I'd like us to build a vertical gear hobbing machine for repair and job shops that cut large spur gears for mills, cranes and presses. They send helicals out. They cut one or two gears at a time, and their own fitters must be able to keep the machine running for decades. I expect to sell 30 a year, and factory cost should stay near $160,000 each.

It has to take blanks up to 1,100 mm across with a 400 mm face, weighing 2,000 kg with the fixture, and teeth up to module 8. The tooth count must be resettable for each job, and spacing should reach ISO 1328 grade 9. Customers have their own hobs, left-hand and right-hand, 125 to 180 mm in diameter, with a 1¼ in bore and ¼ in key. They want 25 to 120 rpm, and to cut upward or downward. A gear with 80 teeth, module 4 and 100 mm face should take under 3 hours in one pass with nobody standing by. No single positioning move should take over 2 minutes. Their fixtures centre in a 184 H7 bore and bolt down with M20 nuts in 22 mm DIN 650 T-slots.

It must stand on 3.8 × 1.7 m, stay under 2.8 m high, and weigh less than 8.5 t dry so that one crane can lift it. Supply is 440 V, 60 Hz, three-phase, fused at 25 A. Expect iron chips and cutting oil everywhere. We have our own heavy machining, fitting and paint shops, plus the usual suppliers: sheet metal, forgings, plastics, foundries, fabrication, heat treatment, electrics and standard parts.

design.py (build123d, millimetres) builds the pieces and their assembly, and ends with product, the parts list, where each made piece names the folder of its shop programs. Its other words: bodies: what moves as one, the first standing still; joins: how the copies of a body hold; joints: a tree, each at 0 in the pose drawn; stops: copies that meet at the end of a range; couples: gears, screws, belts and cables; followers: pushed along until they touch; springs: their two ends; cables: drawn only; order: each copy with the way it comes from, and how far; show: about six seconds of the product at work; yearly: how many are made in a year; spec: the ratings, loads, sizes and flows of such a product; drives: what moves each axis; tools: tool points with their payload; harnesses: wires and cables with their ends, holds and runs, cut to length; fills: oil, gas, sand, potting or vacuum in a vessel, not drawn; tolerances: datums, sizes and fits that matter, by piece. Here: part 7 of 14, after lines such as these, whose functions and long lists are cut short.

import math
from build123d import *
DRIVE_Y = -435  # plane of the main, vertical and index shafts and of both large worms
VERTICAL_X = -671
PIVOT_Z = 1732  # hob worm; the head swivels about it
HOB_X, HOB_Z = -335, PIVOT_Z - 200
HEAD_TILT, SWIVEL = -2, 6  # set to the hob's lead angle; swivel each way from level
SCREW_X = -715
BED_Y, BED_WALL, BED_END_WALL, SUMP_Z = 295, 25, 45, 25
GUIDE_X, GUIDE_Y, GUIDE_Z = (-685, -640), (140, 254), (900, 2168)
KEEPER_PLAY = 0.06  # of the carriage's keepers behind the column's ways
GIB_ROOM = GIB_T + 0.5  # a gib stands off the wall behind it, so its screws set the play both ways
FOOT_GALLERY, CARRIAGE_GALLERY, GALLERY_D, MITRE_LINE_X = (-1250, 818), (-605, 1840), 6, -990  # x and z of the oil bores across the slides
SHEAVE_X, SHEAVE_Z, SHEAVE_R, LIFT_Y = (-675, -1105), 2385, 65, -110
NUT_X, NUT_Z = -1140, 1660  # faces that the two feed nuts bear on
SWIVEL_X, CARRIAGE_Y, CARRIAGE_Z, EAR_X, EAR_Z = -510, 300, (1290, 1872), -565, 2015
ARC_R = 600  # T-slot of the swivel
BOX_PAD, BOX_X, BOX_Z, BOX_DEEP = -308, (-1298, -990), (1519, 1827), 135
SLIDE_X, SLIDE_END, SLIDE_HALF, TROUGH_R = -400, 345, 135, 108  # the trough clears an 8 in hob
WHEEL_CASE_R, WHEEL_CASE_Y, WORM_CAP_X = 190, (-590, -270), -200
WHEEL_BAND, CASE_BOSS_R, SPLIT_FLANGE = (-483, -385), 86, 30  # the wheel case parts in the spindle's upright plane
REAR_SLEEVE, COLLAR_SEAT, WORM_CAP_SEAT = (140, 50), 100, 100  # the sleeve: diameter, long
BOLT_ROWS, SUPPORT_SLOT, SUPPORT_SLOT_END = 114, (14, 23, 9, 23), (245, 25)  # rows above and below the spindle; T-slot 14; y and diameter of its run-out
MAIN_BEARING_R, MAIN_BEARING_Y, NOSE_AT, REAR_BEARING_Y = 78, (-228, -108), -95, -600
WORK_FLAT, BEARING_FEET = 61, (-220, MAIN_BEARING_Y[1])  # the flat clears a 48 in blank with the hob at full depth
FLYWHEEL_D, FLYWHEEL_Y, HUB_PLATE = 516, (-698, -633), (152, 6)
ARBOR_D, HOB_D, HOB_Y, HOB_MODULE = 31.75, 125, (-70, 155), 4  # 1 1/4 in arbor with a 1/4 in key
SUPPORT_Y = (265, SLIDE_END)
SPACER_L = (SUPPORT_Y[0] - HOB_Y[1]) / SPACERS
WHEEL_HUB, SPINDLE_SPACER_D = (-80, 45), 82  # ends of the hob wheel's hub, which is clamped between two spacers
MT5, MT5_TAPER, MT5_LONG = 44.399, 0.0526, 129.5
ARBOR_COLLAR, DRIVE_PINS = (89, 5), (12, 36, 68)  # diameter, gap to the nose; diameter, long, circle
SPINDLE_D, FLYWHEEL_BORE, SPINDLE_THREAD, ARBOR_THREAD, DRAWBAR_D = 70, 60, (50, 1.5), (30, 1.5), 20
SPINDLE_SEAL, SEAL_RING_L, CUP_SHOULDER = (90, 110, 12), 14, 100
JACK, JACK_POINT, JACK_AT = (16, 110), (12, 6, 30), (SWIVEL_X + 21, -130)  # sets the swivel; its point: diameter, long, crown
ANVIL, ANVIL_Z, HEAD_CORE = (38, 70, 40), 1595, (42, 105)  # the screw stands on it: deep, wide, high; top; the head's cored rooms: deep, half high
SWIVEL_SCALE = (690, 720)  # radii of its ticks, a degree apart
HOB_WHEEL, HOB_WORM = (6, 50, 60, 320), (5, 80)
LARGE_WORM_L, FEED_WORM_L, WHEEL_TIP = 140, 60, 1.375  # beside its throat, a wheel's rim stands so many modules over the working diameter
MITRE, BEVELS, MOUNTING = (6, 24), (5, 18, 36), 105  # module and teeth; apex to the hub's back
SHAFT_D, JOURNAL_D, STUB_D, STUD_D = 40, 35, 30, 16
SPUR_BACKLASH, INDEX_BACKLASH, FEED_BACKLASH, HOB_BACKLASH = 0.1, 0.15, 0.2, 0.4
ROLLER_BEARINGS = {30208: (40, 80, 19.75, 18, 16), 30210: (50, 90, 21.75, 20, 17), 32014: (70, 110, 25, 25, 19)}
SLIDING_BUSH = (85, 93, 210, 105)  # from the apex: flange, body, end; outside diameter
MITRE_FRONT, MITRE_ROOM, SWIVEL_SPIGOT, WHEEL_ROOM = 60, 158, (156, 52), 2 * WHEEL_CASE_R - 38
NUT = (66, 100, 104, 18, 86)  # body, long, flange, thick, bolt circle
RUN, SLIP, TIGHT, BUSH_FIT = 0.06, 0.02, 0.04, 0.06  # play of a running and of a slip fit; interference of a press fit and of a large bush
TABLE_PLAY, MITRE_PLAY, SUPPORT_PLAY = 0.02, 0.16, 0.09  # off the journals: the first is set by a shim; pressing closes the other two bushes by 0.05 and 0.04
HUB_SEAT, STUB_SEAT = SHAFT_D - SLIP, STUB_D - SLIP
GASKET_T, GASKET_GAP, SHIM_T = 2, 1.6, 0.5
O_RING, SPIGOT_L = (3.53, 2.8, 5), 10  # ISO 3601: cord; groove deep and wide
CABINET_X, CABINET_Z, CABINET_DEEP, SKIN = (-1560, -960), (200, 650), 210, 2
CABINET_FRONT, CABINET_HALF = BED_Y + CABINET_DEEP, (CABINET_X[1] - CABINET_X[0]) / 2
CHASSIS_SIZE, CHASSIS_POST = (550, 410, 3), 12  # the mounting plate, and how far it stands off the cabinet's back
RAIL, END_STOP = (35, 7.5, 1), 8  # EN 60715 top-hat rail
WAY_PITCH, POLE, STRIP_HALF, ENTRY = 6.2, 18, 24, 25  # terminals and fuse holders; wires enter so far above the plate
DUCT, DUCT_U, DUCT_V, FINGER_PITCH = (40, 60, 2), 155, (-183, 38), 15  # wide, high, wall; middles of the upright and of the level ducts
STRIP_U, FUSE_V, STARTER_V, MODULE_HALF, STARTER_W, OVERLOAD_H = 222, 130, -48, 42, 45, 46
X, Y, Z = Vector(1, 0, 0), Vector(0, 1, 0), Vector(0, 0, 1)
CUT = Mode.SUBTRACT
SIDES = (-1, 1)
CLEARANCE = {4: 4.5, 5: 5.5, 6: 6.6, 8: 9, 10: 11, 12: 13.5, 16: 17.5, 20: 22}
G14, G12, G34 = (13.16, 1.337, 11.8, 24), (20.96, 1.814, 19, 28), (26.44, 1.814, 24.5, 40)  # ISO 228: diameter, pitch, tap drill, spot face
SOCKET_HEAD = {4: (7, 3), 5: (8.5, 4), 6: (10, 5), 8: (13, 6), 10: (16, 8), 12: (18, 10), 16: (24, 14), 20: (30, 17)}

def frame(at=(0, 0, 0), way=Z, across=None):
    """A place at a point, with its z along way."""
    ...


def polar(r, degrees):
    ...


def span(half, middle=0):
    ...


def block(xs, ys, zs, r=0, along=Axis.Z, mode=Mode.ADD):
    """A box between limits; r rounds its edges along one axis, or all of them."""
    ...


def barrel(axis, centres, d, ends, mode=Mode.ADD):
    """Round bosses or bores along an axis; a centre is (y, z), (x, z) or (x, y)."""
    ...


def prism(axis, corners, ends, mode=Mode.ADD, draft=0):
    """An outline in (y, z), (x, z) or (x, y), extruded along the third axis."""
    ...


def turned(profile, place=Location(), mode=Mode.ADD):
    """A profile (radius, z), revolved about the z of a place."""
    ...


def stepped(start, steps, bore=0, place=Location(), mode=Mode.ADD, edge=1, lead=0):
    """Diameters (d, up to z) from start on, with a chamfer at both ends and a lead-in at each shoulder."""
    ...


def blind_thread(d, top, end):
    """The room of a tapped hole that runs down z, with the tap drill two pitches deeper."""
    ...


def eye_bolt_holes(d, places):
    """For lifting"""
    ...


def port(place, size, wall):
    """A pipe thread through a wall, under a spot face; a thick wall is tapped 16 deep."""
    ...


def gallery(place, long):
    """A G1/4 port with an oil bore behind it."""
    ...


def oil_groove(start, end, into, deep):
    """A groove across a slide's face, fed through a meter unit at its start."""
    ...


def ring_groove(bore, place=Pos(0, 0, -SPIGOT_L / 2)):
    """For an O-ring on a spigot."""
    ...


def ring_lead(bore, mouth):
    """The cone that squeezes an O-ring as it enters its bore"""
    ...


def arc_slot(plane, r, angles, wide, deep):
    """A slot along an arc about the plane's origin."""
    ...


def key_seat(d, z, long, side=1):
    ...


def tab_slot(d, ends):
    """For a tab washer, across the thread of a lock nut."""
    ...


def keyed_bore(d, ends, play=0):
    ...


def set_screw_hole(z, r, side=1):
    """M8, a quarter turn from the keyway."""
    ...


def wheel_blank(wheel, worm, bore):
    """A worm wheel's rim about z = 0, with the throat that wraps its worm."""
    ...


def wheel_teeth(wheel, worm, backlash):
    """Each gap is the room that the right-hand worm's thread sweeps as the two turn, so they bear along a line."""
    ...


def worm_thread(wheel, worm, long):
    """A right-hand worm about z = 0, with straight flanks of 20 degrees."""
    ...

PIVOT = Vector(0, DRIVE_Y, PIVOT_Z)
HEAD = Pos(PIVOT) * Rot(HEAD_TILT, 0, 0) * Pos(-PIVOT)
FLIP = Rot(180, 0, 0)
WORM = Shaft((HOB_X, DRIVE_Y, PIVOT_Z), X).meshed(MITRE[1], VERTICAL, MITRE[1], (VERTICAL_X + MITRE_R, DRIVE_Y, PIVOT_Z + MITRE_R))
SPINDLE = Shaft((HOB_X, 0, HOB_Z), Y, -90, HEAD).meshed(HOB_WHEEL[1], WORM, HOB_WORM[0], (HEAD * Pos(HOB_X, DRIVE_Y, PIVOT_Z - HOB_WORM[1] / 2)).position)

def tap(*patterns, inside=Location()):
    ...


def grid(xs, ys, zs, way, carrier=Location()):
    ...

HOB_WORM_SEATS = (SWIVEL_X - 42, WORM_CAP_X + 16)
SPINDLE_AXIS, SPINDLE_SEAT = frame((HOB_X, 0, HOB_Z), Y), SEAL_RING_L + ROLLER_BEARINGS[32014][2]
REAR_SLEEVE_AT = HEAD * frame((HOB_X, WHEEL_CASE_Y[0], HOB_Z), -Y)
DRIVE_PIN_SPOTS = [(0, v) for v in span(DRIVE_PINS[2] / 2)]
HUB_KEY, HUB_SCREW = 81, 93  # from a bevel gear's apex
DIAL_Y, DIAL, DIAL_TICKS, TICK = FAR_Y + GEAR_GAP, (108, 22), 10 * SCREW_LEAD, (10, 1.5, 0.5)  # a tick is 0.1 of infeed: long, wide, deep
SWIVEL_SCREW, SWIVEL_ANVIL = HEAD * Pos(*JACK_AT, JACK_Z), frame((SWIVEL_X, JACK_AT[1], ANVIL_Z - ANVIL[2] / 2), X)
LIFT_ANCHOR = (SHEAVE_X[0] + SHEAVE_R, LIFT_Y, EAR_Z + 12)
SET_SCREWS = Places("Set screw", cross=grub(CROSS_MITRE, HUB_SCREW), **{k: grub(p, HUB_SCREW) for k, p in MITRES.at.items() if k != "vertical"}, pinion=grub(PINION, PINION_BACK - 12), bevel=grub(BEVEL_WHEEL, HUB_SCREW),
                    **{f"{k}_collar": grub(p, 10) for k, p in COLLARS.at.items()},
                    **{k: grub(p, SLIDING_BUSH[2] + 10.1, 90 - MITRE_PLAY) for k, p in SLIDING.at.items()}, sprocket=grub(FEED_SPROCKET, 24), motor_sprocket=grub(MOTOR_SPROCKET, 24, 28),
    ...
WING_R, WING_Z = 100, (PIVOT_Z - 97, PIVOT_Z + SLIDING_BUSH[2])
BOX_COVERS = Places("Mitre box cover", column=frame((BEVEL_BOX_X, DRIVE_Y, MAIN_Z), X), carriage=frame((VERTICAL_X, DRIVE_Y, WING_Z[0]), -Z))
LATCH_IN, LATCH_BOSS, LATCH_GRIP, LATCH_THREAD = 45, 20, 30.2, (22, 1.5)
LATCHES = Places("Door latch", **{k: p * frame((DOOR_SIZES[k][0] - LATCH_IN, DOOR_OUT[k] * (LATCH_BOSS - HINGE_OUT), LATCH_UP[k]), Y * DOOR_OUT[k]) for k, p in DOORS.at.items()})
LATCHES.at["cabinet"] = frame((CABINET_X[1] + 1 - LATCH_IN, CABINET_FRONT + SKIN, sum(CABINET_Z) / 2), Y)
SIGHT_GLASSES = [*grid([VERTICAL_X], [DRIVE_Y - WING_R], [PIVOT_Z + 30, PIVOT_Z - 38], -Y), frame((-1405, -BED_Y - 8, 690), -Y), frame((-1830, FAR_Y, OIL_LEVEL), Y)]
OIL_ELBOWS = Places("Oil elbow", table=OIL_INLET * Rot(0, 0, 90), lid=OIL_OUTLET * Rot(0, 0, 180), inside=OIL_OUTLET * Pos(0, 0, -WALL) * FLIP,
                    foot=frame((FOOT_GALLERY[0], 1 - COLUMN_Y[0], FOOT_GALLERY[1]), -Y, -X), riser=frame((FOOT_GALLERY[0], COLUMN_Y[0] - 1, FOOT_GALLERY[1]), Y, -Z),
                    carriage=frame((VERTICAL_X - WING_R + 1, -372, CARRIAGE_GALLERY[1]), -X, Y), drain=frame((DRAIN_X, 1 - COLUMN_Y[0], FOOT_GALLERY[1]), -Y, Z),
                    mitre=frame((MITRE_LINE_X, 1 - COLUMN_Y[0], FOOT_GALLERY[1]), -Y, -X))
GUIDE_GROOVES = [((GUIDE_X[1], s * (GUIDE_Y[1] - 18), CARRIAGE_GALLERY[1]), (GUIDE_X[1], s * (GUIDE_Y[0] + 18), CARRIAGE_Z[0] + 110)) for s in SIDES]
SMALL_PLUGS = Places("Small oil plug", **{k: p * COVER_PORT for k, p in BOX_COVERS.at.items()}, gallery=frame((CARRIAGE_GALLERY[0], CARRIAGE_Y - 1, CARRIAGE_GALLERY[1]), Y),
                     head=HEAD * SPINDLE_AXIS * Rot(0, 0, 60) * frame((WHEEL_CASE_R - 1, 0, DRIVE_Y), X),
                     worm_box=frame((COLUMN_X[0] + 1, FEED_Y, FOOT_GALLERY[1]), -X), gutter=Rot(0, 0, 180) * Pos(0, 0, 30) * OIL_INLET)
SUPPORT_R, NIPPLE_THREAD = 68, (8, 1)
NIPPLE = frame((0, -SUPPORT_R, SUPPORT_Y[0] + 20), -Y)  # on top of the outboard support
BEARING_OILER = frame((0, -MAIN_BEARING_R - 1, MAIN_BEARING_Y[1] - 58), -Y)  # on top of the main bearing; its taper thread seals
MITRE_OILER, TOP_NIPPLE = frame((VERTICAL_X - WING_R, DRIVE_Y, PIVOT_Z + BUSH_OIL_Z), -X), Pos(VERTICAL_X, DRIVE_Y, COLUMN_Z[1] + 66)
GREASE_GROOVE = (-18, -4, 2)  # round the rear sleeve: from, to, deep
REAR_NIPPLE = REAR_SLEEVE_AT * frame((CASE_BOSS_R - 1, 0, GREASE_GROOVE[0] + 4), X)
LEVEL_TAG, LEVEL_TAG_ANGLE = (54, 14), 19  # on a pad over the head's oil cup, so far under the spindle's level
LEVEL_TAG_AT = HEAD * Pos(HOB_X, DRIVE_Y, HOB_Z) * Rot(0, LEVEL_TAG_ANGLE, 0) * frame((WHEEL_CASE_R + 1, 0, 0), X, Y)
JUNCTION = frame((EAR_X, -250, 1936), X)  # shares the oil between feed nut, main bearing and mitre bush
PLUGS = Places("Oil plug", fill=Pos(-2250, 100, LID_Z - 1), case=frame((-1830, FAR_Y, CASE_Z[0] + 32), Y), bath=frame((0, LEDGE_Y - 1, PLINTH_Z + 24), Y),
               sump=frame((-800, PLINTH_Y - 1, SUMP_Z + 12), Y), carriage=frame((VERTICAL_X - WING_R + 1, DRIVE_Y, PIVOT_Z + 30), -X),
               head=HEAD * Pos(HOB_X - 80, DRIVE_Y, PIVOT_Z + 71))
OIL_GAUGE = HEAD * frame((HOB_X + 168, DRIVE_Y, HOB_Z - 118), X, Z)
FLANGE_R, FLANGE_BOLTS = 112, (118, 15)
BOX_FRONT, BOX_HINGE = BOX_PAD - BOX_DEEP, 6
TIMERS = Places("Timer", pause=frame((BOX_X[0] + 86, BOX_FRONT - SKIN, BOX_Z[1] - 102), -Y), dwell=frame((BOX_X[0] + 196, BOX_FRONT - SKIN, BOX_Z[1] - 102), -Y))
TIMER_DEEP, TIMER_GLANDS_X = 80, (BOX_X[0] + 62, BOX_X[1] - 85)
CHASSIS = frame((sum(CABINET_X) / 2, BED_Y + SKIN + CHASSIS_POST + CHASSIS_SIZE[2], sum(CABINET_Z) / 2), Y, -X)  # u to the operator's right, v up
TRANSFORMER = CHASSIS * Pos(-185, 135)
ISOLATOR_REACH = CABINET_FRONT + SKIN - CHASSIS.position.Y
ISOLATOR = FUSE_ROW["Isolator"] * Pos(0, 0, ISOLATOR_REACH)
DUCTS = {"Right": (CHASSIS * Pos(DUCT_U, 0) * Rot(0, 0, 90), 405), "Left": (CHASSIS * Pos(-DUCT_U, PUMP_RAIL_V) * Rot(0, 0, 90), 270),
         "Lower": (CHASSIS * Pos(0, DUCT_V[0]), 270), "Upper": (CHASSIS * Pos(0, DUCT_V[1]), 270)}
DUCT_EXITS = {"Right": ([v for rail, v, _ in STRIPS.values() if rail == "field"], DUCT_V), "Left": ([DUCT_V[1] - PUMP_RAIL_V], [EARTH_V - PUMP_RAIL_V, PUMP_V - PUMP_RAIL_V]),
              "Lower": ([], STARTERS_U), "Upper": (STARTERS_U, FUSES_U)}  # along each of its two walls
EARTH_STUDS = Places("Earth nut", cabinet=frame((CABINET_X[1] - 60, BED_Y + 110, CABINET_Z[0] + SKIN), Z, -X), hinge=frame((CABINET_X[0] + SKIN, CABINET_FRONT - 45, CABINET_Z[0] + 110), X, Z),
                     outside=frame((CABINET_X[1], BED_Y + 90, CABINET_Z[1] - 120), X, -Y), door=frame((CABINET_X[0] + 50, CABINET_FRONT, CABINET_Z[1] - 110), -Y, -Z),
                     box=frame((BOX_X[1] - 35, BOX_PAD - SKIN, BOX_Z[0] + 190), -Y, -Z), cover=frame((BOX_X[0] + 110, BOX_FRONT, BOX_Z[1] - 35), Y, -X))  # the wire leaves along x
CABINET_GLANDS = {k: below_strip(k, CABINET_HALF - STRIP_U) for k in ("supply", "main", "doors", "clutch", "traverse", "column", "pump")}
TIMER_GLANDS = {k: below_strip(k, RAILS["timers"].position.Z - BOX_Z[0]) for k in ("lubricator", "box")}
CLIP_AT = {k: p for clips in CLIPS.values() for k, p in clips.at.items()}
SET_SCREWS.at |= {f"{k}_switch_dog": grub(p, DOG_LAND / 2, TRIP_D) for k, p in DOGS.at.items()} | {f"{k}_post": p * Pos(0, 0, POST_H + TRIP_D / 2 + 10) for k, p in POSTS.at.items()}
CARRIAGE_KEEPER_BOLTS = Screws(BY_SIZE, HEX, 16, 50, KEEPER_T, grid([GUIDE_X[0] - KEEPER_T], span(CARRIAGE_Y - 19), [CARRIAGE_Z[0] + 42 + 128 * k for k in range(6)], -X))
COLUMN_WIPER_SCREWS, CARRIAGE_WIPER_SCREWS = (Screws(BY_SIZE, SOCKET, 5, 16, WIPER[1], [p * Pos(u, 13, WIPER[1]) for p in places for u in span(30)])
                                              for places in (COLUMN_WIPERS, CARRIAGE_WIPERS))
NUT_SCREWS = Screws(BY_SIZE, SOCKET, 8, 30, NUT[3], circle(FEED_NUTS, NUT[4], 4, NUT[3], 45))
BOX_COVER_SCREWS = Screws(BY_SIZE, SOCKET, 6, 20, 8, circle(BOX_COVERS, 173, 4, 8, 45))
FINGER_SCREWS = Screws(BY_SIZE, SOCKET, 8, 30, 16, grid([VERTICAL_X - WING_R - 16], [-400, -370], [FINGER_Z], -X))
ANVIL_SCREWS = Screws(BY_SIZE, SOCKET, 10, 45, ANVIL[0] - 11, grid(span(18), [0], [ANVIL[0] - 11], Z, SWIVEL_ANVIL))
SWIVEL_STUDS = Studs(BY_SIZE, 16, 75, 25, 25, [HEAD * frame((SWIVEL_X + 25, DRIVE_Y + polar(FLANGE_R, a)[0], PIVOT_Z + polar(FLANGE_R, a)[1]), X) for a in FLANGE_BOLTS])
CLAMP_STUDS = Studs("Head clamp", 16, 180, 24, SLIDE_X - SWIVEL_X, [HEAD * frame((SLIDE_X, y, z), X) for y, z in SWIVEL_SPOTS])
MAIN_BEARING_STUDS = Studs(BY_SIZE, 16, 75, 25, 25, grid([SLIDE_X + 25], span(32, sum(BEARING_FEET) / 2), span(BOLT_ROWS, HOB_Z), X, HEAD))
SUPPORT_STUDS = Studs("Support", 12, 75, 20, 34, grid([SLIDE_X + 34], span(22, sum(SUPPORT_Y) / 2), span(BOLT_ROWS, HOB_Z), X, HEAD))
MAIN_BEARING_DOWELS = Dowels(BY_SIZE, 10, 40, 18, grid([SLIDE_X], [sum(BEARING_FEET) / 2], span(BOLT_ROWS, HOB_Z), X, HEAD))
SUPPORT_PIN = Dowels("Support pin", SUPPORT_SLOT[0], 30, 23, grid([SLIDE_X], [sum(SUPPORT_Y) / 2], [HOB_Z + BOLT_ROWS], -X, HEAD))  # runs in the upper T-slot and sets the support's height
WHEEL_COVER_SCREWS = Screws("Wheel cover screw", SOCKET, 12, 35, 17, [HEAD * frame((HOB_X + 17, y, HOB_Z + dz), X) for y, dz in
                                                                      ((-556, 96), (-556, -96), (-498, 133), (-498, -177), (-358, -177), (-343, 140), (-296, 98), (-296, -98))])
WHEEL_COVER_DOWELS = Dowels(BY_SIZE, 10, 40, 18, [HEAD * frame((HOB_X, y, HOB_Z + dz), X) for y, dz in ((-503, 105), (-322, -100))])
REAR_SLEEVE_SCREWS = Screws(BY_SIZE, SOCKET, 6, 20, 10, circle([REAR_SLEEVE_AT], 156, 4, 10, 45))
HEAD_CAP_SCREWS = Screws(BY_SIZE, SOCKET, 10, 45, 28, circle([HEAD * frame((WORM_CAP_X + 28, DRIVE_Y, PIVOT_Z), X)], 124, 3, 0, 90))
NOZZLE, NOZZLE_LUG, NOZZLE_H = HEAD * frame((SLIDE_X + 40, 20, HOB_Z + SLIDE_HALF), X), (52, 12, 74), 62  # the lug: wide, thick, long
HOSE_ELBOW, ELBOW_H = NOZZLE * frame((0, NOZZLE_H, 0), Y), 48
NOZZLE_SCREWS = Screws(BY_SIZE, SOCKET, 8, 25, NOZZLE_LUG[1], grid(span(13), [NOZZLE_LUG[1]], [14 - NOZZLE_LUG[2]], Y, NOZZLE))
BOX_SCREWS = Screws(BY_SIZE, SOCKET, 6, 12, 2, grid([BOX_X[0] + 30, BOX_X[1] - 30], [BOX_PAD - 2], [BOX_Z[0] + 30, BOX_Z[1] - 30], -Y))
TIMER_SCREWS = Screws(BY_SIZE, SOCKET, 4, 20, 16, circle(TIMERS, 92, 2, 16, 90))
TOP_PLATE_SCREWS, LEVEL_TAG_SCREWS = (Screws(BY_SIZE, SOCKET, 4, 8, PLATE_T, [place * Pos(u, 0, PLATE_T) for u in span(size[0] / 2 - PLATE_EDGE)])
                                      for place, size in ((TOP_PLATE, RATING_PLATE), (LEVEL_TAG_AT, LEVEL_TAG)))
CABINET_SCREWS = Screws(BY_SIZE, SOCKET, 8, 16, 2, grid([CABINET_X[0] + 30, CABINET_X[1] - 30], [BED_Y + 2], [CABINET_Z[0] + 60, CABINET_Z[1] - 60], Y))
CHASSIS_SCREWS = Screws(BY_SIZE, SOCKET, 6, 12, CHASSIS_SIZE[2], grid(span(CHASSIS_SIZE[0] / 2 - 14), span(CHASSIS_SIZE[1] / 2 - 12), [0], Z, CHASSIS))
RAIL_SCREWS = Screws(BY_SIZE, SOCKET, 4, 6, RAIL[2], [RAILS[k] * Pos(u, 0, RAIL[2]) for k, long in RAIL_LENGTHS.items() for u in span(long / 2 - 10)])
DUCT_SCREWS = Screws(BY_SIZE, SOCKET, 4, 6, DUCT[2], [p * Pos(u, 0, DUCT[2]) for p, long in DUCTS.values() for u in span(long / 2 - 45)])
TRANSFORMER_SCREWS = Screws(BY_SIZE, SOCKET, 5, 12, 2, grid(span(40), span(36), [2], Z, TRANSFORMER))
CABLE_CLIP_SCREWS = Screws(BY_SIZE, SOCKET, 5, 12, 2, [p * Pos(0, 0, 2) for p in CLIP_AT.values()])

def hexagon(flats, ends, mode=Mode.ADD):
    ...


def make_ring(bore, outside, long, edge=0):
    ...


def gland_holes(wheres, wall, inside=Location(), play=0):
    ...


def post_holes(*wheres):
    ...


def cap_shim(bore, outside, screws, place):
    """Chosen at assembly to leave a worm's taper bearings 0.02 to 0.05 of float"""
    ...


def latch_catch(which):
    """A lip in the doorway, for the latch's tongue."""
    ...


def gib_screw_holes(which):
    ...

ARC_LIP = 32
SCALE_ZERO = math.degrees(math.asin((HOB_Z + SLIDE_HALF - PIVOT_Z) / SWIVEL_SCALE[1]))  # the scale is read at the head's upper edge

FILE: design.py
def make_carriage():
    (z0, z1), back, x, y = CARRIAGE_Z, GUIDE_X[1], VERTICAL_X, DRIVE_Y
    face = Plane(frame((SWIVEL_X, y, PIVOT_Z), X))
    with BuildPart() as carriage:
        for s in SIDES:
            prism("x", [(s * 72, z1 - 40), (s * 88, EAR_Z, 18), (s * CARRIAGE_Y, EAR_Z, 24), (s * CARRIAGE_Y, z1 - 40)], (back, EAR_X))
        fillet([e for e in carriage.edges().group_by(Axis.X)[-1] if e.center().Z > z1], 15)
        prism("y", [(back, z0), (SWIVEL_X, z0), (SWIVEL_X, z1 - 35), (EAR_X, z1, 60), (back, z1)], span(CARRIAGE_Y))
        block((GUIDE_X[0] - KEEPER_PLAY, back), (-CARRIAGE_Y, -GUIDE_Y[1] - 0.03), (z0, EAR_Z))
        block((GUIDE_X[0] - KEEPER_PLAY, back), (GUIDE_Y[1] + GIB_ROOM, CARRIAGE_Y), (z0, EAR_Z))
        prism("z", [(x - WING_R, y - WING_R, 78), (SWIVEL_X, y - WING_R, 6), (SWIVEL_X, -CARRIAGE_Y), (GUIDE_X[0], -CARRIAGE_Y), (x - WING_R, y + 95, 15)], WING_Z)
        prism("y", [(SWIVEL_X, z1), (SWIVEL_X, WING_Z[1]), (EAR_X, WING_Z[1])], (y - WING_R, -CARRIAGE_Y), CUT)
        prism("z", [(SCREW_X - 52, -52, 51), (back, -52), (back, 52), (SCREW_X - 52, 52, 51)], (NUT_Z, NUT_Z + NUT[1]))
        block((back, back + 20), (-96, GUIDE_Y[0] - 6), (z1 - 60, EAR_Z), mode=CUT)  # passes the screw's bearing
        block(span(14, LIFT_ANCHOR[0]), span(12.4, LIFT_Y), (EAR_Z - 10, LIFT_ANCHOR[2] + 12), 8, Axis.Y)
        barrel("y", LIFT_ANCHOR[::2], 8 - SLIP, span(20, LIFT_Y), CUT)
        top = CARRIAGE_GALLERY[1] - 25
        for cell in ([(-270, z0), (-185, z0), (-185, top + 10, 15), (-335, top + 10, 15), (-335, top - 25, 15), (-270, top - 25)],  # cored on both sides of the T-slot
                     [(60, z0), (275, z0), (275, top, 15), (205, top, 15), (205, 1640), (150, 1440)], [(-160, z0), (-110, z0), (25, 1450), (110, 1640), (125, top - 30, 15), (-160, top - 30, 15)]):
            prism("x", cell, (back + 30, SWIVEL_X - 30), CUT)
        stepped(WING_Z[0], [(MITRE_ROOM, PIVOT_Z + SLIDING_BUSH[1]), (SLIDING_BUSH[3], WING_Z[1])], place=Pos(x, y, 0), mode=CUT)
        barrel("x", (y, PIVOT_Z), SWIVEL_SPIGOT[0], (x, SWIVEL_X), CUT)
        ring_lead(MITRE_ROOM, BOX_COVERS.at["carriage"])
        ring_lead(SWIVEL_SPIGOT[0], face.location)
        barrel("z", (SCREW_X, 0), NUT[0], (NUT_Z, NUT_Z + NUT[1]), CUT)
        arc_slot(face.offset(-ARC_LIP), ARC_R, (-50, -1), 18, ARC_LIP)  # T-slot 18
        arc_slot(face.offset(back - SWIVEL_X), ARC_R, (-41, -1), 32, SWIVEL_X - back - ARC_LIP)
        with BuildSketch(face) as scale:
            with PolarLocations(sum(SWIVEL_SCALE) / 2, 2 * SWIVEL + 1, SCALE_ZERO - SWIVEL, 2 * SWIVEL, endpoint=True):
                SlotCenterToCenter(SWIVEL_SCALE[1] - SWIVEL_SCALE[0], TICK[1])
        extrude(scale.sketch, -TICK[2], mode=CUT)
        for place in SIGHT_GLASSES[:2]:
            port(place, G34, 30)
        port(PLUGS.at["carriage"], G12, 30)
        gallery(OIL_ELBOWS.at["carriage"], CARRIAGE_GALLERY[0] + 5 - OIL_ELBOWS.at["carriage"].position.X)
        gallery(SMALL_PLUGS.at["gallery"], CARRIAGE_Y + 4 - OIL_ELBOWS.at["carriage"].position.Y)
        for start, end in GUIDE_GROOVES:
            oil_groove(start, end, X, CARRIAGE_GALLERY[0] - back)
        add(blind_thread(8, 0, -11).moved(JUNCTION), mode=CUT)
        nipple_hole(MITRE_OILER, WING_R)
        gib_screw_holes(range(3, 6))
        eye_bolt_holes(16, grid([back + 42], span(CARRIAGE_Y - 60), [EAR_Z], Z))
        post_holes("up", "down")
        NUT_SCREWS.tap(which=range(4, 8))
        BOX_COVER_SCREWS.tap(which=range(4, 8))
        tap(CARRIAGE_KEEPER_BOLTS, SWIVEL_STUDS, ANVIL_SCREWS, FINGER_SCREWS, CARRIAGE_WIPER_SCREWS)
    return carriage.part


def make_swivel_anvil():
    """It reaches into a cored room of the head, whose weight turns it down with 500 N m"""
    deep, wide, high = ANVIL
    with BuildPart() as anvil:
        block(span(wide / 2), span(high / 2), (0, deep), 4)
        ANVIL_SCREWS.clear(deep - ANVIL_SCREWS.grip, SWIVEL_ANVIL)
    return anvil.part


def make_swivel_screw():
    (d, long), (point, short, crown) = JACK, JACK_POINT
    with BuildPart() as screw:
        with Locations((0, 0, crown)):
            Sphere(crown)
        barrel("z", (0, 0), point, (0, short), Mode.INTERSECT)
        stepped(short, [(d, long), (SOCKET_HEAD[d][0], long + d)])
        hexagon(SOCKET_HEAD[d][1], (long + 0.45 * d, long + d), CUT)
    return screw.part


def wheel_case():
    """Both halves of the case round worm and wheel, with the flange between them."""
    (y0, y1), (b0, b1), r, boss = WHEEL_CASE_Y, WHEEL_BAND, WHEEL_CASE_R, CASE_BOSS_R
    turned([(0, y0), (boss, y0), (boss, b0, 12), (r, b0, 24), (r, b1, 20), (112, DRIVE_Y + 85, 15), (boss + 2, DRIVE_Y + 95, 10), (boss + 2, y1), (0, y1)], SPINDLE_AXIS * Rot(0, 0, 90))
    flange = [(y0 + 6, -114, 10), (-518, -114, 10), (-518, -210, 22), (-338, -210, 22), (-338, -114, 10), (y1 - 6, -114, 10), (y1 - 6, 114, 10), (-324, 114, 10), (-324, 160, 15),
              (DRIVE_Y + 82, 185, 15), (DRIVE_Y + 82, 282, 80), (DRIVE_Y - 82, 282, 80), (DRIVE_Y - 82, 114, 10), (y0 + 6, 114, 10)]
    prism("x", [(y, HOB_Z + dz, radius) for y, dz, radius in flange], span(SPLIT_FLANGE, HOB_X))
    turned([(0, SWIVEL_X), (73, SWIVEL_X), (73, WORM_CAP_X - 40, 30), (79, WORM_CAP_X - 22, 20), (79, WORM_CAP_X), (0, WORM_CAP_X)], frame(PIVOT, X))


def wheel_case_rooms():
    (y0, y1), (sleeve, long) = WHEEL_CASE_Y, REAR_SLEEVE
    barrel("x", (DRIVE_Y, PIVOT_Z), 164, (WORM_CAP_X, 0), CUT)
    stepped(y0, [(sleeve, y0 + long), (sleeve + 4, DRIVE_Y - 34), (WHEEL_ROOM, DRIVE_Y + 34), (130, DRIVE_Y + 60), (COLLAR_SEAT + 4, y1 - SPIGOT_L), (COLLAR_SEAT, y1)],
            place=SPINDLE_AXIS * Rot(0, 0, 90), mode=CUT)
    stepped(SWIVEL_X - SWIVEL_SPIGOT[1], [(78, HOB_WORM_SEATS[0]), (90, SWIVEL_X), (WORM_CAP_SEAT + 4, WORM_CAP_X - SPIGOT_L), (WORM_CAP_SEAT, WORM_CAP_X)], place=frame(PIVOT, X), mode=CUT)


def hob_head_body():
    """The head before it is drilled."""
    flange, (spigot, deep) = SWIVEL_X + SWIVEL_STUDS.grip, SWIVEL_SPIGOT
    with BuildPart() as head:
        block((SWIVEL_X, SLIDE_X), (DRIVE_Y + 40, SLIDE_END), span(SLIDE_HALF, HOB_Z), 10, Axis.X)
        barrel("y", (HOB_X, HOB_Z), 2 * TROUGH_R, (WHEEL_CASE_Y[1], SLIDE_END), CUT)
        wheel_case()
        split(bisect_by=Plane.YZ.offset(HOB_X), keep=Keep.BOTTOM)
        stepped(SWIVEL_X - deep, [(spigot - RUN, SWIVEL_X), (2 * FLANGE_R + 46, flange)], place=frame(PIVOT, X), edge=0)
        block((SWIVEL_X, flange), (DRIVE_Y - 150, DRIVE_Y - WING_R), span(150, PIVOT_Z), mode=CUT)
        wheel_case_rooms()
        for ys, high in (((-350, 35), HEAD_CORE[1]), ((60, 175), 85), ((200, 285), HEAD_CORE[1])):  # cored from behind
            block((SWIVEL_X, SWIVEL_X + HEAD_CORE[0]), ys, span(high, HOB_Z), 20, Axis.X, CUT)
    return head.part


def make_hob_head():
    worm, (throat, room, high, deep), (end, run_out) = frame(PIVOT, X), SUPPORT_SLOT, SUPPORT_SLOT_END
    with BuildPart() as head:
        add(hob_head_body())
        ring_groove(SWIVEL_SPIGOT[0], worm * Pos(0, 0, SWIVEL_X - 15))
        port(HEAD.inverse() * PLUGS.at["head"], G12, 26)
        eye_bolt_holes(16, grid([SWIVEL_X + 70], [-220, 215], [HOB_Z + SLIDE_HALF], Z))
        for angle in FLANGE_BOLTS:
            arc_slot(Plane(worm).offset(SWIVEL_X), FLANGE_R, span(SWIVEL - 0.05, angle + HEAD_TILT), 16.2, SWIVEL_STUDS.grip)
        for z in span(BOLT_ROWS, HOB_Z):  # T-slot 14: the support slides off to change the hob
            barrel("x", (end, z), run_out, (SLIDE_X - deep, SLIDE_X), CUT)
            block((SLIDE_X - deep, SLIDE_X), (end, SLIDE_END), span((throat + SLIP) / 2, z), mode=CUT)
            block((SLIDE_X - deep, SLIDE_X - deep + high), (end, SLIDE_END), span(room / 2, z), mode=CUT)
        barrel("z", JACK_AT, JACK[0], (HOB_Z + HEAD_CORE[1], HOB_Z + SLIDE_HALF), CUT)
        CLAMP_STUDS.clear(inside=HEAD)
        WHEEL_COVER_DOWELS.tight(HEAD)
        MAIN_BEARING_DOWELS.tight(HEAD)
        tap(MAIN_BEARING_STUDS, WHEEL_COVER_SCREWS, REAR_SLEEVE_SCREWS, NOZZLE_SCREWS, inside=HEAD)
    return head.part


def wheel_cover_body():
    """The cover before it is drilled."""
    with BuildPart() as cover:
        wheel_case()
        split(bisect_by=Plane.YZ.offset(HOB_X))
        stepped(-50, [(46, 0)], place=HEAD.inverse() * OIL_GAUGE, edge=2)
        with BuildSketch(Plane(HEAD.inverse() * LEVEL_TAG_AT)):
            RectangleRounded(LEVEL_TAG[0] + 4, LEVEL_TAG[1] + 4, 6)
        extrude(amount=-6)
        wheel_case_rooms()
    return cover.part


def make_wheel_cover():
    """It is laid on the head in jointing compound."""
    with BuildPart() as cover:
        add(wheel_cover_body())
        stepped(-62, [(G12[2], -16), (G12[0], 0)], place=HEAD.inverse() * OIL_GAUGE, mode=CUT)
        port(HEAD.inverse() * SMALL_PLUGS.at["head"], G14, 20)
        stepped(-12, [(8, 8)], place=HEAD.inverse() * SET_SCREWS.at["rear_sleeve"], mode=CUT)
        nipple_seat(HEAD.inverse() * REAR_NIPPLE, 17)
        WHEEL_COVER_SCREWS.clear(SPLIT_FLANGE - WHEEL_COVER_SCREWS.grip, HEAD)
        WHEEL_COVER_DOWELS.loose(SPLIT_FLANGE, HEAD)
        tap(HEAD_CAP_SCREWS, REAR_SLEEVE_SCREWS, LEVEL_TAG_SCREWS, inside=HEAD)
    return cover.part


def make_rear_sleeve():
    """Holds the spindle's rear bearing and seal between head and cover"""
    (d, long), thick, (start, end, deep) = REAR_SLEEVE, REAR_SLEEVE_SCREWS.grip, GREASE_GROOVE
    with BuildPart() as sleeve:
        stepped(-long, [(d - SLIP, 0), (2 * CASE_BOSS_R, thick)], CUP_SHOULDER)
        barrel("z", (0, 0), ROLLER_BEARINGS[32014][1], (thick - SPINDLE_SEAT, thick), CUT)
        stepped(start, [(d, end)], d - 2 * deep, mode=CUT)
        barrel("x", (0, end - 3), 4, (0, d), CUT)  # grease enters behind the seal, and must pass the rollers
        REAR_SLEEVE_SCREWS.clear(inside=REAR_SLEEVE_AT)
    return sleeve.part


HOB_WORM_CAP = HEAD * frame((WORM_CAP_X, DRIVE_Y, PIVOT_Z), X)


def make_hob_worm_cap():
    """Its bevelled rim clears a 48 in blank."""
    seat = HOB_WORM_SEATS[1] - WORM_CAP_X
    with BuildPart() as cap:
        turned([(45, -8), (WORM_CAP_SEAT / 2 - SLIP, -8), (WORM_CAP_SEAT / 2 - SLIP, SHIM_T), (80, SHIM_T), (80, 28), (72, 36), (54, 36), (32, 54), (24, 54), (24, 58),
                (11, 58), (11, 46), (0, 46), (0, seat + 8), (39, seat + 8), (39, seat), (45, seat)])
        HEAD_CAP_SCREWS.clear(12, HOB_WORM_CAP)
    return cap.part


def make_hob_cap_shim():
    return cap_shim(WORM_CAP_SEAT, 158, HEAD_CAP_SCREWS, HOB_WORM_CAP)


def make_hob_worm():
    seat = ROLLER_BEARINGS[30210][2]
    with BuildPart() as worm:
        worm_thread(HOB_WHEEL, HOB_WORM, LARGE_WORM_L)
        WORM.steps(VERTICAL_X + MITRE_FRONT, [(HUB_SEAT, VERTICAL_X + MOUNTING), (50, HOB_WORM_SEATS[0] + seat), (59, HOB_WORM_SEATS[1] - seat), (50, HOB_WORM_SEATS[1])])
        key_seat(SHAFT_D, WORM.z(VERTICAL_X + HUB_KEY), 36)
    return worm.part


def make_hob_worm_wheel():
    with BuildPart() as wheel:
        add(wheel_blank(HOB_WHEEL, HOB_WORM, SPINDLE_D))
        for s in SIDES:
            turned([(55, s * 31), (55, s * 14, 8), (125, s * 14, 8), (125, s * 31)], mode=CUT)
        stepped(WHEEL_HUB[0], [(110, WHEEL_HUB[1])])
        keyed_bore(SPINDLE_D, WHEEL_HUB)
        wheel_teeth(HOB_WHEEL, HOB_WORM, HOB_BACKLASH)
    return wheel.part


FOOT_PAD = 40


def gusset(top, r):
    """From the top of a foot up to a barrel of radius r."""
    return [(top, r + 5), (top + 7, r - 2), (-15, r - 2)]


def feet(thick, r, ends):
    """They stand on the head's slide at -x, with a milled step under the bolts."""
    foot, inner = SLIDE_X - HOB_X, SLIDE_HALF - FOOT_PAD
    half = [(foot, SLIDE_HALF), (foot + thick, SLIDE_HALF), (foot + thick, inner), (foot + thick + 3, inner), *gusset(foot + thick + 3, r)]
    prism("z", half + [(x, -y) for x, y in half[::-1]], ends)


def nipple_hole(place, deep):
    stepped(-deep, [(NIPPLE_THREAD[0] - NIPPLE_THREAD[1], -8), (NIPPLE_THREAD[0], 0)], place=place, mode=CUT)


def nipple_seat(place, deep):
    """The same in a round wall, under a spot face."""
    nipple_hole(place, deep)
    stepped(0, [(14, 5)], place=place, mode=CUT)


def make_main_bearing():
    (y0, y1), r = MAIN_BEARING_Y, MAIN_BEARING_R
    with BuildPart() as bearing:
        turned([(0, y0), (r, y0), (r, y1, 10), (0, y1)])
        feet(MAIN_BEARING_STUDS.grip, r, BEARING_FEET)
        block((WORK_FLAT, r), span(r), MAIN_BEARING_Y, mode=CUT)
        stepped(y0, [(CUP_SHOULDER, y1 - SPINDLE_SEAT), (ROLLER_BEARINGS[32014][1], y1)], mode=CUT)
        nipple_hole(BEARING_OILER, r)
        MAIN_BEARING_STUDS.clear(inside=HEAD * SPINDLE_AXIS)
        MAIN_BEARING_DOWELS.loose(MAIN_BEARING_STUDS.grip, HEAD * SPINDLE_AXIS)
    return bearing.part


def make_spindle_collar():
    with BuildPart() as ring:
        stepped(-SPIGOT_L, [(COLLAR_SEAT - SLIP, 0), (166, MAIN_BEARING_Y[0] - WHEEL_CASE_Y[1])], 86, edge=2)
    return ring.part


SPINDLE_END, ARBOR_TAIL, SOCKET_L = FLYWHEEL_Y[0] - 24, NOSE_AT - MT5_LONG, 135
DRAWBAR_Y, DRAWBAR_THREAD = (SPINDLE_END - 26, ARBOR_TAIL + 32), 45


def make_hob_spindle():
    with BuildPart() as spindle:
        SPINDLE.steps(SPINDLE_END, [(SPINDLE_THREAD[0], FLYWHEEL_Y[0] + 3), (FLYWHEEL_BORE - SLIP, FLYWHEEL_Y[1]), (SPINDLE_D, MAIN_BEARING_Y[1] - SEAL_RING_L),
                                    (SPINDLE_SEAL[0], NOSE_AT)], CLEARANCE[DRAWBAR_D])
        turned([(0, NOSE_AT), (MT5 / 2, NOSE_AT), ((MT5 - MT5_TAPER * SOCKET_L) / 2, NOSE_AT - SOCKET_L), (0, NOSE_AT - SOCKET_L)], mode=CUT)  # MT5 socket
        barrel("z", DRIVE_PIN_SPOTS, DRIVE_PINS[0] + 0.2, (HOB_Y[0] - DRIVE_PINS[1] - 2, NOSE_AT), CUT)
        key_seat(SPINDLE_D, DRIVE_Y, 70)
        key_seat(FLYWHEEL_BORE, sum(FLYWHEEL_Y) / 2, 50)
        tab_slot(SPINDLE_D, (FLYWHEEL_Y[1] - 5, REAR_BEARING_Y + 5))
    return spindle.part


def make_front_spacer():
    return make_ring(SPINDLE_D + 0.2, SPINDLE_SPACER_D, MAIN_BEARING_Y[1] - SPINDLE_SEAT - DRIVE_Y - WHEEL_HUB[1], 1)


def make_rear_spacer():
    """Ground to the length that sets the spindle's bearings"""
    return make_ring(SPINDLE_D + 0.2, SPINDLE_SPACER_D, DRIVE_Y + WHEEL_HUB[0] - REAR_BEARING_Y - SPINDLE_SEAT, 1)


def make_seal_ring():
    return make_ring(SPINDLE_D + SLIP, SPINDLE_SEAL[0], SEAL_RING_L, 1)


def make_flywheel():
    r, wide, hub, seat = FLYWHEEL_D / 2, FLYWHEEL_Y[1] - FLYWHEEL_Y[0], HUB_PLATE[0] / 2, HUB_PLATE[1]
    with BuildPart() as wheel:
        turned([(0, seat), (hub, seat), (hub, 22, 10), (r - 46, 22, 14), (r - 43, 0), (r, 0, 4), (r, wide, 4), (r - 43, wide), (r - 46, wide - 22, 14), (hub, wide - 22, 10), (hub, wide), (0, wide)])
        keyed_bore(FLYWHEEL_BORE, (0, wide))
        barrel("z", [polar(156, a) for a in (95, -26)], 10, (0, wide), CUT)
    return wheel.part


def make_hub_plate():
    """Spreads the nut's force over the flywheel's hub."""
    d, thick = HUB_PLATE
    with BuildPart() as plate:
        stepped(-8, [(116, -3), (d, thick)], FLYWHEEL_BORE + 0.2, lead=1)
        barrel("z", (0, 0), 96, (-8, 0), CUT)
    return plate.part


def make_flywheel_nut():
    with BuildPart() as nut:
        stepped(0, [(84, 20)], SPINDLE_THREAD[0])
        with PolarLocations(42, 2):
            Box(12, 84, 40, mode=CUT)
        set_screw_hole(13, 42)
    return nut.part


def make_drawbar():
    """Threaded M20 at both ends."""
    return make_ring(0, DRAWBAR_D, DRAWBAR_Y[1] - DRAWBAR_Y[0], 2)


def make_hob_arbor():
    """MT5 shank, tapped for the drawbar; two pins in the collar take the drive from the spindle's nose."""
    neck, (thread, pitch), end = NOSE_AT + ARBOR_COLLAR[1], ARBOR_THREAD, SUPPORT_Y[1]
    with BuildPart() as arbor:
        stepped(neck, [(ARBOR_COLLAR[0], HOB_Y[0]), (ARBOR_D - 0.01, end - 6), (thread - 1.6 * pitch, end - 2), (thread, end + 19)])
        barrel("z", DRIVE_PIN_SPOTS, DRIVE_PINS[0] - SLIP, (neck, HOB_Y[0]), CUT)
        turned([(0, ARBOR_TAIL), ((MT5 - MT5_TAPER * MT5_LONG) / 2, ARBOR_TAIL), ((MT5 + MT5_TAPER * (neck - NOSE_AT)) / 2, neck), (0, neck)])
        add(blind_thread(DRAWBAR_D, 0, -40).moved(Pos(0, 0, ARBOR_TAIL) * FLIP), mode=CUT)
        key_seat(ARBOR_D, sum(HOB_Y) / 2, 200)
    return arbor.part


def make_arbor_spacer():
    """Its keyway passes over the arbor's key, so that it goes on either side of the hob."""
    with BuildPart() as spacer:
        stepped(0, [(49, SPACER_L)])
        keyed_bore(ARBOR_D, (0, SPACER_L), SLIP)
    return spacer.part


def make_arbor_sleeve():
    return make_ring(ARBOR_D + SLIP, 56 - SUPPORT_PLAY, SUPPORT_Y[1] - SUPPORT_Y[0] + 1, 1)


def make_outboard_support():
    y0, y1 = SUPPORT_Y
    with BuildPart() as support:
        turned([(0, y0), (SUPPORT_R, y0, 6), (SUPPORT_R, y1, 22), (0, y1)])
        feet(SUPPORT_STUDS.grip, SUPPORT_R, SUPPORT_Y)
        block((-SUPPORT_R, SLIDE_X - HOB_X), span(SLIDE_HALF), SUPPORT_Y, mode=CUT)
        barrel("z", (0, 0), 72, SUPPORT_Y, CUT)
        nipple_hole(NIPPLE, SUPPORT_R)
        SUPPORT_STUDS.clear(inside=HEAD * SPINDLE_AXIS)
        SUPPORT_PIN.tight(HEAD * SPINDLE_AXIS)
        stepped(-SUPPORT_PIN.deep - 4, [(SUPPORT_PIN.d - 0.5, 0)], place=(HEAD * SPINDLE_AXIS).inverse() * SUPPORT_PIN.places[0], mode=CUT)  # drilled deeper than it is reamed
    return support.part


def make_support_bush():
    with BuildPart() as bush:
        stepped(SUPPORT_Y[0], [(72 + BUSH_FIT, SUPPORT_Y[1])], 56)
        stepped(-SUPPORT_R, [(5, 0)], place=NIPPLE, mode=CUT)
    return bush.part


FAN, FAN_SLOT, FAN_T = [(-16, 45), (16, 45), (105, -28), (-55, -28)], [(-8, 38), (8, 38), (92, -28), (-46, -28)], (26, 10)


def make_coolant_nozzle():
    """A fan over the hob, with y up."""
    (wide, thick, long), neck = NOZZLE_LUG, NOZZLE.inverse() * HOSE_ELBOW
    with BuildPart() as nozzle:
        with BuildSketch():
            Rectangle(wide, 2 * (thick + 2))
        extrude(amount=long, dir=-Z, taper=1)
        split(bisect_by=Plane.XZ, keep=Keep.BOTTOM)
        prism("z", FAN, span(FAN_T[0] / 2))
        barrel("y", (0, 0), 32, (30, NOZZLE_H))
        prism("z", FAN_SLOT, span(FAN_T[1] / 2), CUT)
        port(neck, G12, 31)
        turned([(0, -31), (G12[2] / 2, -31), (0, -34.5)], neck, CUT)
        NOZZLE_SCREWS.clear(2, NOZZLE)
    return nozzle.part


# ================================================================ electrics
def enclosure(xs, ys, zs):
    """A sheet steel box, open at the second of ys."""
    block(xs, ys, zs, 5, Axis.Y)
    block((xs[0] + SKIN, xs[1] - SKIN), (ys[0] + math.copysign(SKIN, ys[1] - ys[0]), ys[1]), (zs[0] + SKIN, zs[1] - SKIN), 3, Axis.Y, CUT)


def hinged_box(xs, ys, zs):
    """With the hinge's pin beside its -x wall."""
    out, pin = math.copysign(1, ys[1] - ys[0]), (xs[0] - BOX_HINGE, ys[1])
    enclosure(xs, ys, zs)
    for ends in ((zs[0], zs[0] + 30), (zs[1] - 30, zs[1])):
        barrel("z", pin, 10, ends)
        block((pin[0], xs[0] + 5), (ys[1] - out, ys[1] - 4 * out), ends)
    barrel("z", pin, 5, zs)


def hinged_cover(xs, ys, zs):
    out, pin, knuckle = math.copysign(1, ys[1] - ys[0]), (xs[0] - BOX_HINGE, ys[1]), (zs[0] + 30.1, zs[1] - 30.1)
    enclosure((xs[0] - 6, xs[1] + 3), (ys[1] + SKIN * out, ys[1] - 14 * out), (zs[0] - 3, zs[1] + 3))
    block((xs[0] - 6, xs[0]), span(15, ys[1]), (zs[0] - 3, zs[1] + 3), mode=CUT)
    block((pin[0], xs[0]), (ys[1], ys[1] + SKIN * out), knuckle)
    barrel("z", pin, 10, knuckle)
    barrel("z", pin, 5.1, knuckle, CUT)


def earth_studs(*wheres):
    """Welded on, M6"""
    for k in wheres:
        stepped(0, [(6, 12)], place=EARTH_STUDS.at[k], edge=0)

def make_timer_box():
    with BuildPart() as box:
        hinged_box(BOX_X, (BOX_PAD, BOX_FRONT), BOX_Z)
        for z in (BOX_Z[0] + 40, BOX_Z[1] - 50):
            block((BOX_X[1], BOX_X[1] + 10), (BOX_FRONT + 16, BOX_FRONT + 40), span(16, z))  # cover clamps, each with its screw
            stepped(0, [(10, 3)], place=frame((BOX_X[1] + 10, BOX_FRONT + 28, z), X))
            block((BOX_X[1] + 11.5, BOX_X[1] + 13), span(0.8, BOX_FRONT + 28), span(5, z), mode=CUT)
        block((BOX_X[0] + 10, BOX_X[1] - 10), (BOX_PAD - SKIN, BOX_PAD), (BOX_Z[1] - 8, BOX_Z[1] + 18), 3, Axis.Y)  # wall flange
        earth_studs("box")
        gland_holes(TIMER_GLANDS, SKIN, play=0.2)
        BOX_SCREWS.clear()
        RAIL_SCREWS.drill(CLEARANCE[RAIL_SCREWS.d], (-RAIL_SCREWS.long, 0), Location(), None)
    return box.part


def make_timer_box_cover():
    with BuildPart() as cover:
        hinged_cover(BOX_X, (BOX_PAD, BOX_FRONT), BOX_Z)
        earth_studs("cover")
        with Locations(*TIMERS):
            Box(68, 68, 10, mode=CUT)
        TIMER_SCREWS.tap()
    return cover.part


def entries(at, out, count, pitch=WAY_PITCH):
    """A row of wire entries along x, each with its z the way that the wire leaves."""
    return [frame(Vector(at) + X * pitch * (k - (count - 1) / 2), out) for k in range(count)]


def clamps(places, top=None):
    """Wire entries, and the wells of their screws in a face at top."""
    add([Solid.make_cylinder(2.4, 9, Plane(place * Pos(0, 0, -9))) for place in places], mode=CUT)
    if top:
        barrel("z", [tuple((place * Pos(0, 0, -5)).position)[:2] for place in places], 4.4, (top - 4, top), CUT)


TIMER_ENTRIES = entries((0, 34, 10 - TIMER_DEEP), Y, 4, 10)


def make_timer():
    with BuildPart() as timer:
        block(span(34), span(34), (-TIMER_DEEP, 0))
        block(span(46), span(50), (0, 16), 6)
        block(span(38), span(42), (10, 16), 4, mode=CUT)
        stepped(8, [(66, 18)], edge=2)
        with Locations((0, 0, 18)):
            with PolarLocations(28, 11, -60, 300, endpoint=True):
                Box(5, 1, 1, mode=CUT)
        barrel("z", (0, 0), 6 + RUN, (0, 18), CUT)
        clamps(TIMER_ENTRIES)
        TIMER_SCREWS.clear(inside=TIMERS.at["pause"], which=range(2))
    return timer.part


def make_timer_knob():
    with BuildPart() as knob:
        stepped(0, [(6, 18.1), (30, 34)], edge=2)
        prism("z", [(0, -6), (27, -1), (27, 1), (0, 6)], (18.1, 23))
    return knob.part


def make_cabinet():
    with BuildPart() as cabinet:
        hinged_box(CABINET_X, (BED_Y, CABINET_FRONT), CABINET_Z)
        for place in CHASSIS_SCREWS.places:
            stepped(-CHASSIS_SIZE[2] - CHASSIS_POST, [(14, -CHASSIS_SIZE[2])], CHASSIS_SCREWS.d, place, edge=0)
        for k in ("cabinet", "loop"):  # weld nuts
            stepped(-8, [(12, -SKIN)], place=CLIP_AT[k], edge=0)
            stepped(-8, [(CABLE_CLIP_SCREWS.d, 0)], place=CLIP_AT[k], mode=CUT)
        latch_catch("cabinet")
        earth_studs("cabinet", "hinge", "outside")
        gland_holes(CABINET_GLANDS, SKIN, play=0.2)
        CABINET_SCREWS.clear()
    return cabinet.part


def make_cabinet_door():
    with BuildPart() as door:
        hinged_cover(CABINET_X, (BED_Y, CABINET_FRONT), CABINET_Z)
        stepped(-LATCH_BOSS, [(30, -SKIN)], place=LATCHES.at["cabinet"], edge=0)
        stepped(-LATCH_BOSS, [(LATCH_THREAD[0], 0)], place=LATCHES.at["cabinet"], mode=CUT)
        earth_studs("door")
        with Locations(ISOLATOR):
            Hole(22.3 / 2, 3)
    return door.part


def make_mounting_plate():
    wide, high, thick = CHASSIS_SIZE
    with BuildPart() as plate:
        block(span(wide / 2), span(high / 2), (-thick, 0), 6)
        CHASSIS_SCREWS.clear(inside=CHASSIS)
        tap(RAIL_SCREWS, DUCT_SCREWS, TRANSFORMER_SCREWS, inside=CHASSIS)
    return plate.part


def make_rail(long):
    wide, high, thick = RAIL
    side = [(13.5, 0), (13.5, high - thick), (wide / 2, high - thick), (wide / 2, high), (13.5 - thick, high), (13.5 - thick, thick)]
    with BuildPart() as rail:
        prism("x", side + [(-y, z) for y, z in side[::-1]], span(long / 2))
        barrel("z", [(u, 0) for u in span(long / 2 - 10)], CLEARANCE[RAIL_SCREWS.d], (0, thick), CUT)
    return rail.part


def rail_module(wide, half, shoulder, nose, front):
    """A housing with a raised front, whose lips take the rail's flanges."""
    block(span(wide / 2), span(half), (2, shoulder), 2, Axis.X)
    block(span(wide / 2), span(nose), (shoulder - 4, front), 2, Axis.X)
    block(span(wide / 2), span(16), (0, RAIL[1]), mode=CUT)
    block(span(wide / 2), span(RAIL[0] / 2), (RAIL[1] - RAIL[2], RAIL[1]), mode=CUT)


def strip_entries(ways, side):
    return entries((0, side * STRIP_HALF, ENTRY), Y * side, ways)


def make_terminal_strip(ways):
    """Twin-entry terminals between two end clamps."""
    with BuildPart() as strip:
        rail_module(ways * WAY_PITCH + 12, STRIP_HALF, 38, 14, 48)
        with Locations((0, 0, 37)), GridLocations(WAY_PITCH, 0, ways + 1, 1):
            Box(0.4, 2 * STRIP_HALF, 11, align=(Align.CENTER, Align.CENTER, Align.MIN), mode=CUT)
        clamps(strip_entries(ways, -1) + strip_entries(ways, 1), 38)
    return strip.part


def make_end_stop():
    with BuildPart() as stop:
        rail_module(END_STOP, 22, 24, 10, 34)
        barrel("z", (0, 0), 5, (28, 34), CUT)
    return stop.part


EARTH_ENTRIES = strip_entries(8, 1)


def pole_entries(poles, side=-1):
    return entries((0, side * MODULE_HALF, ENTRY), Y * side, poles, POLE)


def make_fuse_holder(poles):
    with BuildPart() as holder:
        rail_module(poles * POLE, MODULE_HALF, 48, 22, 66)
        for place in pole_entries(poles):  # fuse carriers
            prism("x", [(-18, 66), (20, 66), (20, 76), (14, 76), (10, 70), (-18, 70)], span(7, place.position.X))
        clamps(pole_entries(poles) + pole_entries(poles, 1), 48)
    return holder.part


def make_isolator():
    """Its shaft enters the handle as the door shuts."""
    with BuildPart() as switch:
        rail_module(3 * POLE, MODULE_HALF, 48, 22, 66)
        barrel("z", (0, 0), 24, (66, 78))
        block(span(3), span(3), (78, ISOLATOR_REACH - 10))
        clamps(pole_entries(3) + pole_entries(3, 1), 48)
    return switch.part


def make_isolator_plate():
    with BuildPart() as plate:
        barrel("z", (0, 0), 22, (-14, 0))
        block(span(33), span(33), (0, 8), 5)
        Hole(8.05)
    return plate.part


def make_isolator_handle():
    with BuildPart() as handle:
        stepped(-20, [(20, -14.1), (16, 8.1), (52, 18)])
        block(span(7), span(32), (17, 36), 4)
        barrel("z", (0, 0), 11, (-20, -8), CUT)
    return handle.part


def make_comb_busbar():
    """Three insulated bars, with a pin for each of the eleven poles."""
    with BuildPart() as bar:
        block(span(5.5 * POLE), (MODULE_HALF, MODULE_HALF + 14), span(11, ENTRY), 2, Axis.X)
        for place in pole_entries(11, 1):
            stepped(-8, [(4.8, 0)], place=place, edge=0)
    return bar.part


def starter_entries(coils):
    """Line and coil terminals above; motor and overload contact below."""
    return {"line": entries((0, MODULE_HALF, ENTRY), Y, 3, 12), "coil": entries((0, MODULE_HALF, ENTRY + 18), Y, 3 + (coils == 1), 10),
            "motor": entries((0, -MODULE_HALF - OVERLOAD_H, ENTRY), -Y, 3, 12), "trip": entries((0, -MODULE_HALF - OVERLOAD_H, ENTRY + 18), -Y, 2, 10)}


def make_starter(contactors):
    """One contactor or a reversing pair, with the overload relay plugged in below."""
    rows = starter_entries(contactors)
    with BuildPart() as starter:
        rail_module(contactors * STARTER_W, MODULE_HALF, 66, 25, 92)
        block(span(STARTER_W / 2 - 0.5), (-MODULE_HALF - OVERLOAD_H, 4 - MODULE_HALF), (10, 66), 2, Axis.X)
        barrel("z", [(u, -MODULE_HALF - 18) for u in span(10)], 12, (66, 70))  # current dial and reset button
        for k in range(contactors):
            block(span(8, STARTER_W * (k - (contactors - 1) / 2)), span(5), (89, 92), mode=CUT)
        clamps(rows["line"] + rows["motor"])
        clamps(rows["coil"] + rows["trip"], 66)
    return starter.part


TRANSFORMER_ENTRIES = entries((8, -42, 43), -Y, 5, 9)


def make_transformer():
    with BuildPart() as transformer:
        block(span(48), span(43), (0, 2), 4)
        block(span(48), span(24), (2, 84))  # core
        block(span(30), span(38), (18, 68), 10)  # windings
        block(span(32), (-42, -30), (34, 52))
        barrel("x", (0, 90), 14, span(22))  # secondary fuse
        clamps(TRANSFORMER_ENTRIES)
        TRANSFORMER_SCREWS.clear(inside=TRANSFORMER)
    return transformer.part


def make_duct(which):
    """Its fingers are broken out where wires leave."""
    (wide, high, wall), long = DUCT, DUCTS[which][1]
    finger = [(-wall, 9), (0, 9), (0, high - 3), (0.6, high - 3), (0, high), (-wall, high)]
    with BuildPart() as duct:
        block(span(long / 2), span(wide / 2), (0, 10))
        block(span(long / 2), span(wide / 2 - wall), (wall, 10), mode=CUT)
        for s, exits in zip(SIDES, DUCT_EXITS[which]):
            with BuildPart(mode=Mode.PRIVATE) as one:
                prism("x", [(s * (wide / 2 + y), z) for y, z in finger], span(4))
            spots = [FINGER_PITCH * (k + 0.5) - long / 2 for k in range(long // FINGER_PITCH)]
            with Locations([(u, 0) for u in spots if all(abs(u - way_out) >= FINGER_PITCH for way_out in exits)]):
                add(one.part)
        barrel("z", [(u, 0) for u in span(long / 2 - 45)], CLEARANCE[DUCT_SCREWS.d], (0, wall), CUT)
    return duct.part
